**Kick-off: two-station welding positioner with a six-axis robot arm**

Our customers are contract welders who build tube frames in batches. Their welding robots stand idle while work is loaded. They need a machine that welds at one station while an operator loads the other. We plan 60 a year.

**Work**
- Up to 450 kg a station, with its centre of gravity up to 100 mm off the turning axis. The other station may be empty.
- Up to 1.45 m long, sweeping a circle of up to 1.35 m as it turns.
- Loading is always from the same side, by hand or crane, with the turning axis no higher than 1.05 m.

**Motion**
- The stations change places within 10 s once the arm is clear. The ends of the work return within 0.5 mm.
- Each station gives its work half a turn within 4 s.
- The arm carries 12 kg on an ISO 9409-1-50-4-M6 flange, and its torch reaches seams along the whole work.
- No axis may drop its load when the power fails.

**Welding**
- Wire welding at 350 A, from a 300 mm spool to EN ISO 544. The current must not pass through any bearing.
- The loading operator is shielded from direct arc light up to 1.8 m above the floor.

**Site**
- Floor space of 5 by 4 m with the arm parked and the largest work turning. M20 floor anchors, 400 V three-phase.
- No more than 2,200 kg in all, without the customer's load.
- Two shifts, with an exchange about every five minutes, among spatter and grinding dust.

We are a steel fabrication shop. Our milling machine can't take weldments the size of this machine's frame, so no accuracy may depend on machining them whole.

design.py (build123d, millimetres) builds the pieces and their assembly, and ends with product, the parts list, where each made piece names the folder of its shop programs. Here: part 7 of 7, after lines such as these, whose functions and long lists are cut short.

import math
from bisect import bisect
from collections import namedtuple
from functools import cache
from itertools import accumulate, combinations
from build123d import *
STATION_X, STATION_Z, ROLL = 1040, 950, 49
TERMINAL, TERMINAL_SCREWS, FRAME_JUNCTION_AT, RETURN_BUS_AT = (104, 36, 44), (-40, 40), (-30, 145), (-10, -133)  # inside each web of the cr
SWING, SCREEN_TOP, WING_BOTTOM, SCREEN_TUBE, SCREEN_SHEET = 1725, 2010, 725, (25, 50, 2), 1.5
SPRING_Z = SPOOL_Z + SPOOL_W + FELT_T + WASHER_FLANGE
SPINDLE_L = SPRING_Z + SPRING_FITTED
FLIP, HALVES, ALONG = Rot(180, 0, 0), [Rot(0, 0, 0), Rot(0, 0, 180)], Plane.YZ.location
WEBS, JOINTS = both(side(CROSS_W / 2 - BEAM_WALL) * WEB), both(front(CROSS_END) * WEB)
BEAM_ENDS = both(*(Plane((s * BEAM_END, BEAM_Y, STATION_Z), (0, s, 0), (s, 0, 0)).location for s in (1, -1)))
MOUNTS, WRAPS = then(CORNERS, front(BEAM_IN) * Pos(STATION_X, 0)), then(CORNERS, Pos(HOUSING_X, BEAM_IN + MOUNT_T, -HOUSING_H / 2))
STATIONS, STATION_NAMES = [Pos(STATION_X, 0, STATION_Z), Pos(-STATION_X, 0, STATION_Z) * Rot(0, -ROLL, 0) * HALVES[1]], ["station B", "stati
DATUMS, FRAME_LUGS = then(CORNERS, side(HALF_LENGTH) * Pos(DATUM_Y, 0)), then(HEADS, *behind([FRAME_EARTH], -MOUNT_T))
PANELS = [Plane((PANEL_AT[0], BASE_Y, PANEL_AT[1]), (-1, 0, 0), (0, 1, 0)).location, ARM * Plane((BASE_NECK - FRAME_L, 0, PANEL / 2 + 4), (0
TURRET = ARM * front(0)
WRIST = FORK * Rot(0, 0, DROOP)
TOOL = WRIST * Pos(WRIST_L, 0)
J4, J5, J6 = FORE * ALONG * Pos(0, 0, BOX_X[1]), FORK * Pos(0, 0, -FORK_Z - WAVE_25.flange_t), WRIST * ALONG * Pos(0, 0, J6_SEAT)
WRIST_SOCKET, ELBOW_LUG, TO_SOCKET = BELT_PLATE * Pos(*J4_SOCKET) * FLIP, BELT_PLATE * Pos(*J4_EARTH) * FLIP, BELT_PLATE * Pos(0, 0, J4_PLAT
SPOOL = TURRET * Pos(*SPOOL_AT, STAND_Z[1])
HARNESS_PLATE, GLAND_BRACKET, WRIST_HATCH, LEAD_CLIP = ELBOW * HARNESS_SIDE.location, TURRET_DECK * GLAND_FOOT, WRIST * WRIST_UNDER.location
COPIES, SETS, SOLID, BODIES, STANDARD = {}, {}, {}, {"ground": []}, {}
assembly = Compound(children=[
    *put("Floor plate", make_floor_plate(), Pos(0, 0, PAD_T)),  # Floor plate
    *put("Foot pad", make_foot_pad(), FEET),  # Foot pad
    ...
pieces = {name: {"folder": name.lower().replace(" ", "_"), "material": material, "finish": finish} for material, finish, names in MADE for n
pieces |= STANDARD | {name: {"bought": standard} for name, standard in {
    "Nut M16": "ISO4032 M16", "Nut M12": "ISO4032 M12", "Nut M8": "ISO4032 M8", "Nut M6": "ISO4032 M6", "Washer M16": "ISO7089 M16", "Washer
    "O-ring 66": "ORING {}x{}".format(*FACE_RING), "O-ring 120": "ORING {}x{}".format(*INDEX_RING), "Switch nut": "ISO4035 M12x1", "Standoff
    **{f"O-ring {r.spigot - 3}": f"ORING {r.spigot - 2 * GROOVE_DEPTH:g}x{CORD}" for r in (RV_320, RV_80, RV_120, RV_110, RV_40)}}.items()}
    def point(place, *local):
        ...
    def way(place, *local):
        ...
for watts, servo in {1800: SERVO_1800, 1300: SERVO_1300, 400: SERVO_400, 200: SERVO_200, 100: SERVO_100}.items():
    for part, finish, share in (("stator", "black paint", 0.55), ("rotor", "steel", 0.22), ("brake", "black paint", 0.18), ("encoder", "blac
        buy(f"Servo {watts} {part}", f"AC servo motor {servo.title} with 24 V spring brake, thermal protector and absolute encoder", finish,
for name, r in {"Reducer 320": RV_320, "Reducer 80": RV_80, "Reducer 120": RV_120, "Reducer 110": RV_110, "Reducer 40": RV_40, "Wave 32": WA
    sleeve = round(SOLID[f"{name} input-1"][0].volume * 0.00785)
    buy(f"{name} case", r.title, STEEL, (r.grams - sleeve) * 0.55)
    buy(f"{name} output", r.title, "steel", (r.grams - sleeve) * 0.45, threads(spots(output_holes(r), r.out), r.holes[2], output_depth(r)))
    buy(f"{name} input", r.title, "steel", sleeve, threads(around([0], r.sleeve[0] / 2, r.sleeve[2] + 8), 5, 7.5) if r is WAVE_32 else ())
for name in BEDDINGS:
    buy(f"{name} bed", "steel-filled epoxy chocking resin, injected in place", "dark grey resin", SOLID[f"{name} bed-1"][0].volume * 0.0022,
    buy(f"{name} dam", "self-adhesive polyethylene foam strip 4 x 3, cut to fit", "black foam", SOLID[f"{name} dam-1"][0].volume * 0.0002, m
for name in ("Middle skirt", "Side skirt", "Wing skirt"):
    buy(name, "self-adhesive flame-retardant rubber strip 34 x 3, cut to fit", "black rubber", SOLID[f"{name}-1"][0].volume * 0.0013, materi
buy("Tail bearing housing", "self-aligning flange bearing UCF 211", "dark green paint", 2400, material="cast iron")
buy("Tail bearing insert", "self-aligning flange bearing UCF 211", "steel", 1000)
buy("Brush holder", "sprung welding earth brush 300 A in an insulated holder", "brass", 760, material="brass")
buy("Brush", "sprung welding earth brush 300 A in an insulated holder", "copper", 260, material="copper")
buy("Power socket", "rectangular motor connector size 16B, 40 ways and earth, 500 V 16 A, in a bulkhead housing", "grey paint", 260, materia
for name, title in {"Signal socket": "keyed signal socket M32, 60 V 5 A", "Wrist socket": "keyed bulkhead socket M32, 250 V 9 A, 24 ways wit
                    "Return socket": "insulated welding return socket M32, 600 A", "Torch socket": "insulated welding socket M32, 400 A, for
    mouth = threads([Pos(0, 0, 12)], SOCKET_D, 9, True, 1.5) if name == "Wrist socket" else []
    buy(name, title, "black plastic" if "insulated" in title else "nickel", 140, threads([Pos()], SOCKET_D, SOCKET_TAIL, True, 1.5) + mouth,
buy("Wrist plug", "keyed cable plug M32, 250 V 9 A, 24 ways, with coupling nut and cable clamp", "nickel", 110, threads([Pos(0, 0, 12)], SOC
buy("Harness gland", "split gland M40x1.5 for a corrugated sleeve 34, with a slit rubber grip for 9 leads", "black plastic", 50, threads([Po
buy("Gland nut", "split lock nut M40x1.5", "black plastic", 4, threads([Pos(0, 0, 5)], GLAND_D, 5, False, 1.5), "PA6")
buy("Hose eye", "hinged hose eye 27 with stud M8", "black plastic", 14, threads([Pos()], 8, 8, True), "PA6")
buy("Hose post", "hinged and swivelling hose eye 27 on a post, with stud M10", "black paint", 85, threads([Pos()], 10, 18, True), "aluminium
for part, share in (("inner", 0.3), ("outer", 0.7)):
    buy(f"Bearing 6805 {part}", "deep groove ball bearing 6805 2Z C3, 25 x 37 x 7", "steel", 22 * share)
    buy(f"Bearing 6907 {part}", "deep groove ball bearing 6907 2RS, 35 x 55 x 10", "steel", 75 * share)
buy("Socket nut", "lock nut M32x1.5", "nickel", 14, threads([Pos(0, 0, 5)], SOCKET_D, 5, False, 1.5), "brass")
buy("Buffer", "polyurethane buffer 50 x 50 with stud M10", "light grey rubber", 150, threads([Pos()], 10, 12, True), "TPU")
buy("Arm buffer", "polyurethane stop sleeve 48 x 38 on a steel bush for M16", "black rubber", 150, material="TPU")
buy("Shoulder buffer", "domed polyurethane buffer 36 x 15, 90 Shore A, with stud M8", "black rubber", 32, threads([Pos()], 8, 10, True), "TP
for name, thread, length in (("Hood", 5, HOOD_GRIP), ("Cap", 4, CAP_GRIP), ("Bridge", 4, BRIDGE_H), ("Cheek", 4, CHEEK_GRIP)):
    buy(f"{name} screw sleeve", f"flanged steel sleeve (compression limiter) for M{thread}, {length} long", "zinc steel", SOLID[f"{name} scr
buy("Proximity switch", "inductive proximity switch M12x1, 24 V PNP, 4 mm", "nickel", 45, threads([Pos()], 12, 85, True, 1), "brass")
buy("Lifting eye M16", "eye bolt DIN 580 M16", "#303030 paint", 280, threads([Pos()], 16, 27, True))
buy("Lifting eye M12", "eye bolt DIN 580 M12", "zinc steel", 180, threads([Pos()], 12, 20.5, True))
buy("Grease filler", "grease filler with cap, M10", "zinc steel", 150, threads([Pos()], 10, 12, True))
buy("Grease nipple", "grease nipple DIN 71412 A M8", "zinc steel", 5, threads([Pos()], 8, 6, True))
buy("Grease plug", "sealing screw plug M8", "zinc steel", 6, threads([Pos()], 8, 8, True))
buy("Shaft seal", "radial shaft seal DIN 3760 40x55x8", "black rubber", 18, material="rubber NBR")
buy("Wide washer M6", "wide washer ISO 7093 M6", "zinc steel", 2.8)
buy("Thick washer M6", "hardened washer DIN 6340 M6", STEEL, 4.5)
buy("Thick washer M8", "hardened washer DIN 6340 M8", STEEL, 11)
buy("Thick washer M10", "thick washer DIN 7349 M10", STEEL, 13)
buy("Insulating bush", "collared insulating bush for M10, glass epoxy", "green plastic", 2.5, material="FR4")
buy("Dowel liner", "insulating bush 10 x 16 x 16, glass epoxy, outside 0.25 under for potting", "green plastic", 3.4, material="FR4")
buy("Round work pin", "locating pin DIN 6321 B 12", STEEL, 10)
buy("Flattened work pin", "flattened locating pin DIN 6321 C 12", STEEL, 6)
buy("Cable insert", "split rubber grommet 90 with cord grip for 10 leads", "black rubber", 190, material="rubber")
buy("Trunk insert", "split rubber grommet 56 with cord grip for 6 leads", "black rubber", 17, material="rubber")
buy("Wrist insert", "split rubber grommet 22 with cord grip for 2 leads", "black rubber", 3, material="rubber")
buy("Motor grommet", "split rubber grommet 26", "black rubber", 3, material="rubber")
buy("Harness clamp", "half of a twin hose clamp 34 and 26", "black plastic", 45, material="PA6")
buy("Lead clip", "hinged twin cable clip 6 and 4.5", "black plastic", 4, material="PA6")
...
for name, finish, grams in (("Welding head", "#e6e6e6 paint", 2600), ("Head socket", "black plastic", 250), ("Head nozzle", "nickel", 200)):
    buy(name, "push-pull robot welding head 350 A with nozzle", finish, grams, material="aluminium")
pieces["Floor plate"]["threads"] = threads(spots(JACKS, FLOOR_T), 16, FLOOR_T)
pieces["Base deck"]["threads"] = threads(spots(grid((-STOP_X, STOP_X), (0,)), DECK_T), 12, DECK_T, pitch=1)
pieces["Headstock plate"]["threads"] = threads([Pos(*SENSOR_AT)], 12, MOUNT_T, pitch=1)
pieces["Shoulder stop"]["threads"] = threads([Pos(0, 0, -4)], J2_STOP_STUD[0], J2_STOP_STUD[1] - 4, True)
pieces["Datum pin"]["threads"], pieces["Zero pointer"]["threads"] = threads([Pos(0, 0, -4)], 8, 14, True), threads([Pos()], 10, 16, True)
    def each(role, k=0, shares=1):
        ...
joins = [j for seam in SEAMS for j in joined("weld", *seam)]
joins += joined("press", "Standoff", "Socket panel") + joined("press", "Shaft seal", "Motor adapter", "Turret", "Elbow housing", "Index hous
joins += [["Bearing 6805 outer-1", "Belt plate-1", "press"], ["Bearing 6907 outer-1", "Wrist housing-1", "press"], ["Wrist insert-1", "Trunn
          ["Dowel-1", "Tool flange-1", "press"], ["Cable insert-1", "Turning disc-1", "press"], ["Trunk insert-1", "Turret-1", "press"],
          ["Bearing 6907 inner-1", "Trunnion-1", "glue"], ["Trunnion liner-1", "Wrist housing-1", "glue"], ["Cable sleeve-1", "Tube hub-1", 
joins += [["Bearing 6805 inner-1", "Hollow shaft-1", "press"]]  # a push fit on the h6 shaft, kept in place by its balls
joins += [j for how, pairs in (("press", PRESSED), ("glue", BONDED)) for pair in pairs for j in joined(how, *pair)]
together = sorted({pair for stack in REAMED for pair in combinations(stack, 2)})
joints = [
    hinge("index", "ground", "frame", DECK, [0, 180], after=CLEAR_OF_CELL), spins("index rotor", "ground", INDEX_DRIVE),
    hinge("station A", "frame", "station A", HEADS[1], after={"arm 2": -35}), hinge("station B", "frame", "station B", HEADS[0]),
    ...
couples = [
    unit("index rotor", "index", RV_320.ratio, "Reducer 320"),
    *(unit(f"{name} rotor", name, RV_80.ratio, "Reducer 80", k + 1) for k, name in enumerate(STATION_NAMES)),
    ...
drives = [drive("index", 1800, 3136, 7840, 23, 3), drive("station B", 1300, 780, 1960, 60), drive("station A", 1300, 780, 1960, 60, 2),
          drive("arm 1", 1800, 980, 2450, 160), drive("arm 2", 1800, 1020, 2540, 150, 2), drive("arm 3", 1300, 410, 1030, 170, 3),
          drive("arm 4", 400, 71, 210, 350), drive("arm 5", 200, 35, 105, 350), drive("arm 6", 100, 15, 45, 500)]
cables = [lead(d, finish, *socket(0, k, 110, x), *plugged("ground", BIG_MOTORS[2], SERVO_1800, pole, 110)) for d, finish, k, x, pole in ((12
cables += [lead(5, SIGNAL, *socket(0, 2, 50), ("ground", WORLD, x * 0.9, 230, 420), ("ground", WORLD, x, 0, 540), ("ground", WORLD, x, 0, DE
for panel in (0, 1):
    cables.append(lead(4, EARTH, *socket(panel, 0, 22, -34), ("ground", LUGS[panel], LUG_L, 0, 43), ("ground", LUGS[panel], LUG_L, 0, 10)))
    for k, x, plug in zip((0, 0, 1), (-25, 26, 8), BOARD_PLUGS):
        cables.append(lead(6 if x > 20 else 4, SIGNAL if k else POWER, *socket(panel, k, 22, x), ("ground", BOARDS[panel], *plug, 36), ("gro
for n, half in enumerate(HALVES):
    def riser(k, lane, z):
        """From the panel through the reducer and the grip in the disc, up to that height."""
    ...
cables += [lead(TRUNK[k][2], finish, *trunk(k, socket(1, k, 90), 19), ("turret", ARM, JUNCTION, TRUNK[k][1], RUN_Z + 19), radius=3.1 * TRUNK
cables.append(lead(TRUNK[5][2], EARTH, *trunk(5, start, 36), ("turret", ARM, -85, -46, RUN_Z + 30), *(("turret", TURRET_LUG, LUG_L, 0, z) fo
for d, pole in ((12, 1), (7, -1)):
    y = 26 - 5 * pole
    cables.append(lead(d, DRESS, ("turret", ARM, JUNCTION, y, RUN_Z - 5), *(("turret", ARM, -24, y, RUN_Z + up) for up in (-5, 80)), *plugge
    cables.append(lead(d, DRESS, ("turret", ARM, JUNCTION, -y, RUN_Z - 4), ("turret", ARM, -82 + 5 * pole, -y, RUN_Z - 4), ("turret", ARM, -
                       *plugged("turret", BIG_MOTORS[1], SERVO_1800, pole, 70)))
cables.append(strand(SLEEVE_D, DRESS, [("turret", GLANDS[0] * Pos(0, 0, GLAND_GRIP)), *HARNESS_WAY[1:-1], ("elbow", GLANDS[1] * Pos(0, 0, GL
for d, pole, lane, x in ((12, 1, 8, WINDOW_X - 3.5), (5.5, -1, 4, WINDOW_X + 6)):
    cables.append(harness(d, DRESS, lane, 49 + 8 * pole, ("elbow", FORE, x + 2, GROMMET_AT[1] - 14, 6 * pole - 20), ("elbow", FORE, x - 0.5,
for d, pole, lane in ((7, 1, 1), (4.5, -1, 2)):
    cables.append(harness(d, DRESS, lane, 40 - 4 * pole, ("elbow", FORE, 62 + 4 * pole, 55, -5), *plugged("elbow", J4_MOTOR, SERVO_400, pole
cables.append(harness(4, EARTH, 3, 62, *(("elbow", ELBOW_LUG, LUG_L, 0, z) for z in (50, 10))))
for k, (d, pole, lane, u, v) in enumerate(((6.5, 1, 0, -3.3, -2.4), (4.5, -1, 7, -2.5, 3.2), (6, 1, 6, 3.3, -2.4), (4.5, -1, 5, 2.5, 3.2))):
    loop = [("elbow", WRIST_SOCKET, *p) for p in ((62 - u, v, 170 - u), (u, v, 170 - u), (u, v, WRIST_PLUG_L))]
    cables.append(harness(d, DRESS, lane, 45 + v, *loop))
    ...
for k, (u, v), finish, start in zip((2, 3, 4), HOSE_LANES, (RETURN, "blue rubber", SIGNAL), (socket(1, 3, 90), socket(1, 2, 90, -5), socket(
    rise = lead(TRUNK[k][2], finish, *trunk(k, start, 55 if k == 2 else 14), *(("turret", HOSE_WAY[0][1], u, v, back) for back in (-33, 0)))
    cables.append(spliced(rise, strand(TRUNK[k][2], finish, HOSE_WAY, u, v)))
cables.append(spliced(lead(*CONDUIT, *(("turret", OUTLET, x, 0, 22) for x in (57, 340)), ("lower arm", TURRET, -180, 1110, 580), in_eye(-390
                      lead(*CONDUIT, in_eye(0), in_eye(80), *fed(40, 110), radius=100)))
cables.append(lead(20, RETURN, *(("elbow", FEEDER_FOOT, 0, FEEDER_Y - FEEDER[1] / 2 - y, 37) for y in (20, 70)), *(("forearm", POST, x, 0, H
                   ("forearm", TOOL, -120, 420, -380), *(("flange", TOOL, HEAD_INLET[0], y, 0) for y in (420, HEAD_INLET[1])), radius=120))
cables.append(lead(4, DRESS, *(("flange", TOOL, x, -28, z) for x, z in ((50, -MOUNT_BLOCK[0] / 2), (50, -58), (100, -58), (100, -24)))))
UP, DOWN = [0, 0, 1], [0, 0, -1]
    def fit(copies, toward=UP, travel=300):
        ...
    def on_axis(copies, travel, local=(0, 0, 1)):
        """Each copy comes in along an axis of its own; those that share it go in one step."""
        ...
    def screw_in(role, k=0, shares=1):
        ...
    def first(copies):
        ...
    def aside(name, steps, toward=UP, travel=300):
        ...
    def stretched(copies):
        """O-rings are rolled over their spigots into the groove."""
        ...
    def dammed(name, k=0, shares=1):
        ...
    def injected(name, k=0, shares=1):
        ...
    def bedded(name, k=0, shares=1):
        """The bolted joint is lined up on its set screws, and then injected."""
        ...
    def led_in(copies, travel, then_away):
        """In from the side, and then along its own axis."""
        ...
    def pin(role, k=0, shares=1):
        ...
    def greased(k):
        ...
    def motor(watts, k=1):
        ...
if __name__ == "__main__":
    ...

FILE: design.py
    def reducer(name, k=1):
        return [f"{name} {part}-{k}" for part in ("case", "output", "input")]

    def back(place):
        return way(place, 0, 0, -1)

    def panel_steps(k):
        two = lambda role: each(role, k, 2)
        return (first(two("Socket panel")) + on_axis(two("Standoff"), 20, (0, 0, -1)) + on_axis(two("Power socket") + two("round socket"), 30) + screw_in("power socket", k, 2)
                + on_axis(two("Socket nut"), 30) + screw_in("earth stud", k, 2) + on_axis(two("Earth lug"), 30) + on_axis(two("Nut M6"), 30) + on_axis(two("Brake board"), 30) + screw_in("board", k, 2))

    def gland_steps(k):
        return on_axis(each("Harness gland", k, 2), 20) + on_axis(each("Gland nut", k, 2), 20)

    def side_beam_steps(k):
        two, out = lambda role: each(role, k, 2), way(HALVES[k], 0, 1, 0)
        return (first(two("Side beam back")) + fit(two("Side beam pad"), [-v for v in out], 40) + fit(two("Side beam floor"), out) + fit(two("Side beam rib"), out) + fit(two("Side beam lid"))
                + fit(two("Eye boss"), UP, 40) + fit(two("Side beam face"), out, 40) + on_axis(two("Side beam flange"), 40) + fit(two("Jack ledge"), DOWN, 40))

    def housing_steps(k):
        n, mine, inward, outward = k % 2, lambda role: each(role, k, 4), way(MOUNTS[k]), back(MOUNTS[k])
        two = lambda role: each(role, n, 2)
        steps = (first(two("Tailstock plate" if k > 1 else "Headstock plate")) + fit(mine("wrap"), outward, 40) + fit(mine("Housing rim"), outward, 40) + on_axis(mine("Housing flange"), 40, (0, 0, -1))
                 + fit(mine("Level pad"), UP, 20) + on_axis(mine("Datum plate"), 20) + on_axis(mine("Datum pin"), 20) + [{"put": mine("Nut M8"), "path": [way(DATUMS[k], 0, 0, -45), way(MOUNTS[k], 0, 0, -80)]}]
                 + [{"put": mine("Brush holder") + mine("Brush"), "path": [way(MOUNTS[k], *move) for move in ((0, 0, -110), (0, 50, 0), (0, 0, -260))]}] + screw_in("brush", k, 4))
        faceplate = aside(f"faceplate {k}", first(mine("Faceplate")) + screw_in("home flag", n, 2), inward, 30) if k < 2 else fit(mine("Faceplate"), inward, 30)
        on_hub = (pin("faceplate dowel", k, 4) + fit(mine("Faceplate insulator"), inward, 30) + faceplate
                  + fit(mine("Insulating bush"), inward, 30) + fit(mine("Thick washer M10"), inward, 30) + screw_in("faceplate", k, 4) + fit(mine("Dowel liner"), inward, 30))
        if k < 2:
            steps += (fit(two("frame lug"), outward) + screw_in("frame earth", n, 2) + aside(f"station reducer {k}", first(reducer("Reducer 80", k + 1)) + stretched(two("O-ring 185")[:1]), inward, 60) + screw_in("station reducer", n, 2)
                      + aside(f"adapter {k}", first(two("Motor adapter")) + on_axis(each("Shaft seal", k, 6), 30, (0, 0, -1)) + greased(k + 1) + stretched(two("O-ring 185")[1:]), outward) + screw_in("adapter", n, 2)
                      + fit(motor(1300, k + 1), outward, 320) + screw_in("motor", k, 5) + on_axis(two("home switch"), 100) + on_axis(two("home switch nut"), 60) + on_hub)
        else:
            steps += (fit(two("Tail bearing housing") + two("Tail bearing insert"), outward) + screw_in("tail bearing", n, 2) + aside(f"tail spindle {k}", first(two("Tail shaft")) + on_hub, inward, 170)
                      + fit(two("tail washer"), outward, 200) + screw_in("tail", n, 2) + screw_in("drain", n, 2))
        return steps

    def fixture_steps(k):
        two, up = lambda role: each(role, k, 2), way(STATIONS[k])
        return (first(two("Fixture rail")[:1]) + fit(two("Fixture bar"), up, 120) + fit(two("Fixture rail")[1:], up, 120) + fit(two("Fixture end"), up, 120) + fit(two("Clamp pad"), up, 30)
                + on_axis(two("Fixture cheek") + two("Drive cheek"), 30, (0, 0, -1)) + on_axis(two("cheek pad"), 40, (0, 0, -1)) + on_axis(two("Flex ring"), 30, (0, 0, -1)) + screw_in("drive cheek", k, 2) + pin("cheek dowel", k, 2))

    SIDEWAYS, NEAR, FAR, FORWARD, REARWARD = [1, 0, 0], way(TURRET), back(TURRET), way(J4), back(J4)
    order = (
        first("Floor plate") + fit("Foot pad", DOWN, 20) + fit("Base front wall") + fit("Base end wall", [0, 1, 0]) + fit("Base rear wall", [0, 1, 0], 40) + fit("Base rib") + fit("Base deck", UP, 80)
        + screw_in("levelling") + fit("Nut M16", UP, 60)
        + dammed("Index")
        + aside("index drive", first("Index housing") + fit(each("Shaft seal", 5, 6), DOWN, 30) + fit("O-ring 120", UP, 130) + aside("index reducer", first(reducer("Reducer 320")) + stretched(each("O-ring 377")), UP, 150)
                + screw_in("index case") + pin("disc dowel") + fit(motor(1800, 3), DOWN, 80) + screw_in("motor", 4, 5) + greased(0) + fit("Cable tube", DOWN, 160) + fit("tube washer", DOWN, 20) + screw_in("cable tube"), UP, 340)
        + screw_in("index") + bedded("Index") + on_axis("index dowel", 60)
        + fit("Ring guard", UP, 70) + screw_in("guard") + fit("index switch", UP, 100) + fit("index switch nut", UP, 20) + fit("Zero pointer", UP, 20)
        + aside("stop 0", first(each("Stop block", 0, 2)) + on_axis(each("index buffer", 0, 2), 15), UP, 70) + aside("stop 1", first(each("Stop block", 1, 2)) + on_axis(each("index buffer", 1, 2), 15), UP, 70) + screw_in("stop")
        + aside("disc", first("Turning disc") + fit("Striker", DOWN, 30) + fit("Cable insert", UP, 40), UP, 100) + screw_in("disc")
        + dammed("Shoe")
        + aside("cross beam", first("Cross beam floor") + fit("Cross beam rib") + on_axis("Cross beam web", 40) + fit("Cross beam lid", UP, 40) + on_axis("Cross beam flange", 40, (0, 0, -1)) + on_axis("Cross beam shoe", 40, (1, 0, 0)), UP, 60)
        + screw_in("shoe") + bedded("Shoe") + pin("shoe dowel")
        + [{"put": each(role, k, 2), "path": [way(WEBS[k], 0, 0, -10), way(WEBS[k], 0, -at[1], 0), way(WEBS[k], 0, 0, 120)]} for role, at in (("Frame junction", FRAME_JUNCTION_AT), ("Return bus", RETURN_BUS_AT)) for k in (0, 1)]
        + screw_in("terminal") + on_axis("web cover", 20) + screw_in("web cover screw")
        + [s for k in (0, 1) for s in dammed("Joint", k, 2) + aside(f"side beam {k}", side_beam_steps(k), way(HALVES[k], 0, 1, 0), 40) + screw_in("joint", k, 2) + bedded("Joint", k, 2)
           + [{"put": each("joint dowel", k, 2), "path": [way(JOINTS[k], 0, 0, 65), [0, 0, 300]]}]]
        + [s for k in range(8) for s in aside(f"jack {k}", first(each("jack", k, 8)) + on_axis(each("Nut M12", k, 8), 40, (0, 0, -1)), DOWN, 30)] + dammed("Flange")
        + [s for k, end in enumerate((0, 2, 3, 1)) for s in aside(f"housing {k}", housing_steps(k), way(BEAM_ENDS[end]), 60) + on_axis(each("Washer M16", end, 4), 10) + screw_in("flange", end, 4)]
        + led_in(each("Flange jack"), 60, lambda at: [0, 0, math.copysign(300, at[2] - STATION_Z)]) + injected("Flange") + pin("flange dowel")
        + fit("Lifting eye M16", UP, 30) + on_axis("Housing cover", 20, (0, 0, -1)) + screw_in("housing cover")
        + aside("screen", first("Screen rail") + fit("Screen post", DOWN, 40) + fit("Wing inner post", DOWN, 40) + fit("Wing outer post", SIDEWAYS, 40) + fit("Wing rail", SIDEWAYS, 40) + fit("Post foot", DOWN, 40)
                + fit("Screen middle sheet", SIDEWAYS, 80) + fit("Screen side sheet", SIDEWAYS, 80) + on_axis("Screen lap sheet", 80) + screw_in("lap") + on_axis("lap nut", 15)
                + fit("Wing sheet", SIDEWAYS, 80) + on_axis("Post gusset", 70, (1, 0, 0)) + on_axis("Wing plate", 20), UP, 500)
        + fit("Thick washer M8", UP, 20) + screw_in("post") + fit("Wing shim", SIDEWAYS, 120) + on_axis("wing washer", 10) + screw_in("wing") + on_axis(each("Middle skirt") + each("Side skirt"), 20, (0, 0, -1))
        + [{"put": each("side cover", k, 2), "path": [[220, 0, 0], way(HALVES[k], 0, 600, 0)]} for k in (0, 1)] + screw_in("middle cover") + on_axis("Wing skirt", 20)
        + aside("base panel", panel_steps(0), way(PANELS[0]), 130) + screw_in("base panel") + on_axis("Base hatch", 20) + screw_in("hatch")
        + [s for k in (0, 1) for s in aside(f"fixture {k}", fixture_steps(k), way(STATIONS[k]), 600) + on_axis(each("Washer M12", k, 2), 10) + screw_in("fixture", k, 2)
           + on_axis(each("faceplate pad", k, 2), 90, (1, 0, 0)) + led_in(each("flex ring", k, 2) + each("fixture dowel", k, 2) + each("flex dowel", k, 2), 48, lambda at: way(STATIONS[k], 0, 0, 400))]
        + on_axis("work pin", 20) + on_axis("Workpiece", 200) + on_axis("Toggle clamp", 100) + screw_in("clamp")
        + aside("pedestal", first("Pedestal floor") + fit(each("Pedestal wall", 0, 2)) + fit("Pedestal web") + fit(each("Pedestal wall", 1, 2)) + fit("Pedestal fin") + fit("Pedestal top", UP, 40), [-1, 0, 0], 300)
        + dammed("Arm")
        + aside("arm base", first("Turret") + fit(each("Shaft seal", 3, 6), UP, 30) + on_axis(each("Shaft seal", 4, 6), 90, (0, 0, -1)) + greased(3)
                + fit("Trunk insert", DOWN, 40) + fit("O-ring 66", DOWN, 40) + aside("arm 1 reducer", first(reducer("Reducer 120")) + stretched(each("O-ring 247")), DOWN, 60) + screw_in("arm 1 case") + pin("arm 1 dowel")
                + fit("Arm buffer", DOWN, 20) + screw_in("turret striker")
                + aside("banded base", first("Arm base") + fit("Base band", UP, 40) + screw_in("band") + fit("Arm stop", UP, 40) + screw_in("arm stop") + fit("Trunk liner", UP, 60), DOWN, 110) + screw_in("arm 1 output"), UP, 40)
        + screw_in("arm") + bedded("Arm") + pin("arm dowel") + fit("Socket frame", [-1, 0, 0], 30) + screw_in("socket frame") + screw_in("frame stud") + aside("arm panel", panel_steps(1), way(PANELS[1]), 40) + screw_in("arm panel")
        + fit("Lifting eye M12", UP, 25) + fit(motor(1800), UP, 80) + screw_in("motor", 2, 5) + fit("Harness junction", UP, 60) + screw_in("junction") + fit("turret lug", UP, 60) + screw_in("turret earth") + fit("Harness hood", UP, 60) + fit("Hood screw sleeve", UP, 60) + screw_in("hood")
        + fit("Shoulder stop", UP, 25) + fit("Shoulder buffer", UP, 15)
        + aside("turret gland", first("Gland bracket") + gland_steps(0), UP, 60) + screw_in("gland bracket") + on_axis(each("Hose eye", 0, 2), 12)
        + aside("arm 2 reducer", first(reducer("Reducer 110")) + stretched(each("O-ring 203")), FAR, 220) + screw_in("arm 2 case") + pin("arm 2 dowel") + fit(motor(1800, 2), NEAR, 260) + screw_in("motor", 3, 5)
        + fit("Shoulder shroud", NEAR, 180) + screw_in("shoulder shroud") + fit("Grease filler", NEAR, 80) + fit(each("Grease plug", 5, 6), NEAR, 80)
        + aside("spool stand", first("Spool stand") + fit("Spool spindle", NEAR, 20) + screw_in("spindle") + aside("guide", first("Guide arm") + fit("Wire guide", NEAR, 20) + screw_in("guide"), NEAR, 130) + screw_in("guide arm"), NEAR, 200)
        + screw_in("stand") + fit("Spool drum", NEAR, 150) + aside("spool brake", first("Brake washer") + fit("Spool felt", FAR, 10), NEAR, 40) + fit("Spool spring", NEAR, 40) + fit("spool washer", NEAR, 20) + screw_in("spool")
        + fit("Lower arm", FAR, 130) + screw_in("arm 2 output")
        + aside("elbow", first("Elbow housing") + on_axis(each("Shaft seal", 2, 6), 100, (0, 0, -1)) + greased(4) + aside("arm 3 reducer", first(reducer("Reducer 40")) + stretched(each("O-ring 155")), FAR, 100)
                + screw_in("arm 3 case") + pin("arm 3 dowel"), NEAR, 30)
        + screw_in("arm 3 output") + fit(motor(1300, 3), NEAR, 160) + screw_in("elbow motor") + fit("Elbow shroud", NEAR, 150) + screw_in("elbow shroud")
        + fit(each("Lower arm cover") + each("Elbow hub cover"), FAR, 10) + screw_in("lower cover") + fit("clamp foot", FAR, 20) + fit("clamp cap", FAR, 20) + screw_in("harness clamp")
        + fit("Hose bracket", FAR, 130) + screw_in("bracket") + on_axis("Wire feeder", 30) + screw_in("feeder") + on_axis(each("Hose eye", 1, 2), 12)
        + aside("arm 4 reducer", first(reducer("Wave 32")) + fit("Hollow shaft", REARWARD, 40) + screw_in("wave"), FORWARD, 300) + screw_in("arm 4 case") + pin("arm 4 dowel")
        + aside("arm 4 motor", first("Belt plate") + fit(["Bearing 6805 outer-1", "Bearing 6805 inner-1"], REARWARD, 20) + fit(motor(400), FORWARD, 40) + on_axis("Nut bar", 20, (1, 0, 0)) + fit("Washer M5", REARWARD, 10)
                + screw_in("arm 4 motor") + fit("Wrist socket", FORWARD, 30) + fit("wrist socket nut", REARWARD, 30) + fit("elbow lug", FORWARD, 20) + screw_in("elbow earth"), REARWARD, 140) + screw_in("belt plate")
        + fit(["Pulley 14-1", "Pulley 25-1"], REARWARD, 30) + screw_in("pulley", 0, 3) + screw_in("shaft pulley") + [{"put": ["Forearm belt-1"], "in_place": "wound"}]
        + aside("hub", first("Tube hub") + fit("Cable sleeve", REARWARD, 20), FORWARD, 340) + screw_in("arm 4 output") + fit("Sleeve bridge", REARWARD, 40) + fit("Bridge screw sleeve", REARWARD, 40) + screw_in("bridge") + [{"put": each("Cable tie"), "in_place": "wound"}]
        + [{"put": each("Wrist plug"), "path": [way(WRIST_SOCKET, 0, 0, 22), way(HARNESS_PLATE, 0, 0, 90)]}] + aside("harness plate", first("Harness plate") + gland_steps(1), FAR, 40) + screw_in("harness plate")
        + fit("Elbow cap", REARWARD, 40) + fit("Cap screw sleeve", REARWARD, 60) + screw_in("elbow cap") + aside("elbow cover", first("Elbow cover") + fit("Motor grommet", NEAR, 10), NEAR, 120) + screw_in("elbow cover") + fit("Forearm tube", FORWARD, 40)
        + aside("wrist", first("Wrist fork") + pin("neck dowel") + fit("Fork neck", REARWARD, 20) + screw_in("neck") + fit("Wrist housing", way(WRIST, 1, 0, 0), 220)
                + aside("arm 5 reducer", first(reducer("Wave 25")) + pin("arm 5 dowel"), FAR, 50) + screw_in("arm 5 case") + screw_in("arm 5 output")
                + fit("Trunnion liner", NEAR, 50) + fit(["Bearing 6907 inner-1", "Bearing 6907 outer-1"], NEAR, 50) + fit("Trunnion", NEAR, 50) + screw_in("trunnion")
                + fit("Wrist insert", NEAR, 30) + fit("Lead clip", NEAR, 20) + screw_in("lead clip")
                + aside("arm 5 motor", first("Tension plate") + fit(motor(200), NEAR, 40) + screw_in("arm 5 motor"), FAR, 130) + screw_in("tension plate")
                + fit(["Pulley 14-2", "Pulley 14-3"], FAR, 30) + screw_in("pulley", 1, 3) + screw_in("pulley", 2, 3) + [{"put": ["Wrist belt-1"], "in_place": "wound"}]
                + aside("arm 6 motor", first("Flange motor plate") + fit(motor(100), back(J6), 40) + screw_in("arm 6 motor"), way(J6), 130) + fit(reducer("Wave 17"), way(J6), 30) + screw_in("arm 6 case")
                + pin("arm 6 dowel") + fit("Tool flange", way(J6), 30) + screw_in("arm 6 output") + on_axis("Wrist lid", 30) + screw_in("wrist lid") + on_axis("Cheek cover", 60) + on_axis("Cheek screw sleeve", 60) + screw_in("cheek"), FORWARD, 30)
        + pin("tube dowel") + screw_in("tube") + on_axis("Hose post", 22) + fit("Dowel", way(J6), 15)
        + aside("mount", first("Head mount") + on_axis("Washer M6", 15, (0, 0, -1)) + fit("Collision sensor", way(J6), 15) + screw_in("sensor"), way(J6), 15)
        + on_axis("mount", 90) + fit(["Welding head-1", "Head socket-1", "Head nozzle-1"], NEAR, 100) + screw_in("head"))

    product = {
        "name": "Two-station H-frame welding positioner with a six-axis welding arm",
        "yearly": 60,
        "pieces": pieces,
        "bodies": BODIES,
        "joins": joins,
        "tolerances": {"together": [list(pair) for pair in together]},
        "joints": joints,
        "couples": couples,
        "drives": drives,
        # A station's load may lie 100 off its axis.
        "tools": [{"on": "Tool flange-1", "at": point(TOOL), "payload_kg": 12},
                  *({"on": f"Faceplate-{k + 1}", "at": point(station, 100, 0, 0), "payload_kg": 450} for k, station in enumerate(STATIONS))],
        "carries": [{"on": each("Fixture bar", k, 2), "newtons": 4415} for k in (0, 1)],
        "springs": [{"copy": "Spool spring-1", "from": ["turret", point(SPOOL, 0, 0, SPRING_Z)], "to": ["turret", point(SPOOL, 0, 0, SPINDLE_L)]}],
        "cables": cables,
        "order": order,
        "stands": False,
        "mounted": [*each("Foot pad"), "Pedestal floor-1"],  # by the site's M20 anchors
        "spec": {"grams": 2002000, "volts": 400, "size": [None, 2 * SWING, None]},
        "show": [{"move": {"arm 1": 7, "arm 2": 6, "arm 4": 12, "arm 6": -15}, "seconds": 0.7}, {"move": {"arm 1": -7, "arm 4": -12, "arm 6": 15, "spool": 90}, "seconds": 1.2, "steady": True},
                 {"move": {"arm 1": 0, "arm 2": -40, "arm 3": 15, "arm 4": 0, "arm 5": -40, "arm 6": 0}, "seconds": 0.8}, {"move": {"station A": 180, "arm 1": 80}, "seconds": 1},
                 {"move": {"index": 180, "station A": ROLL, "station B": -ROLL}, "seconds": 2.2}, {"move": {"arm 1": 0}, "seconds": 0.6}, {"move": {"arm 2": 0, "arm 3": 0, "arm 5": 0}, "seconds": 0.8}],
    }
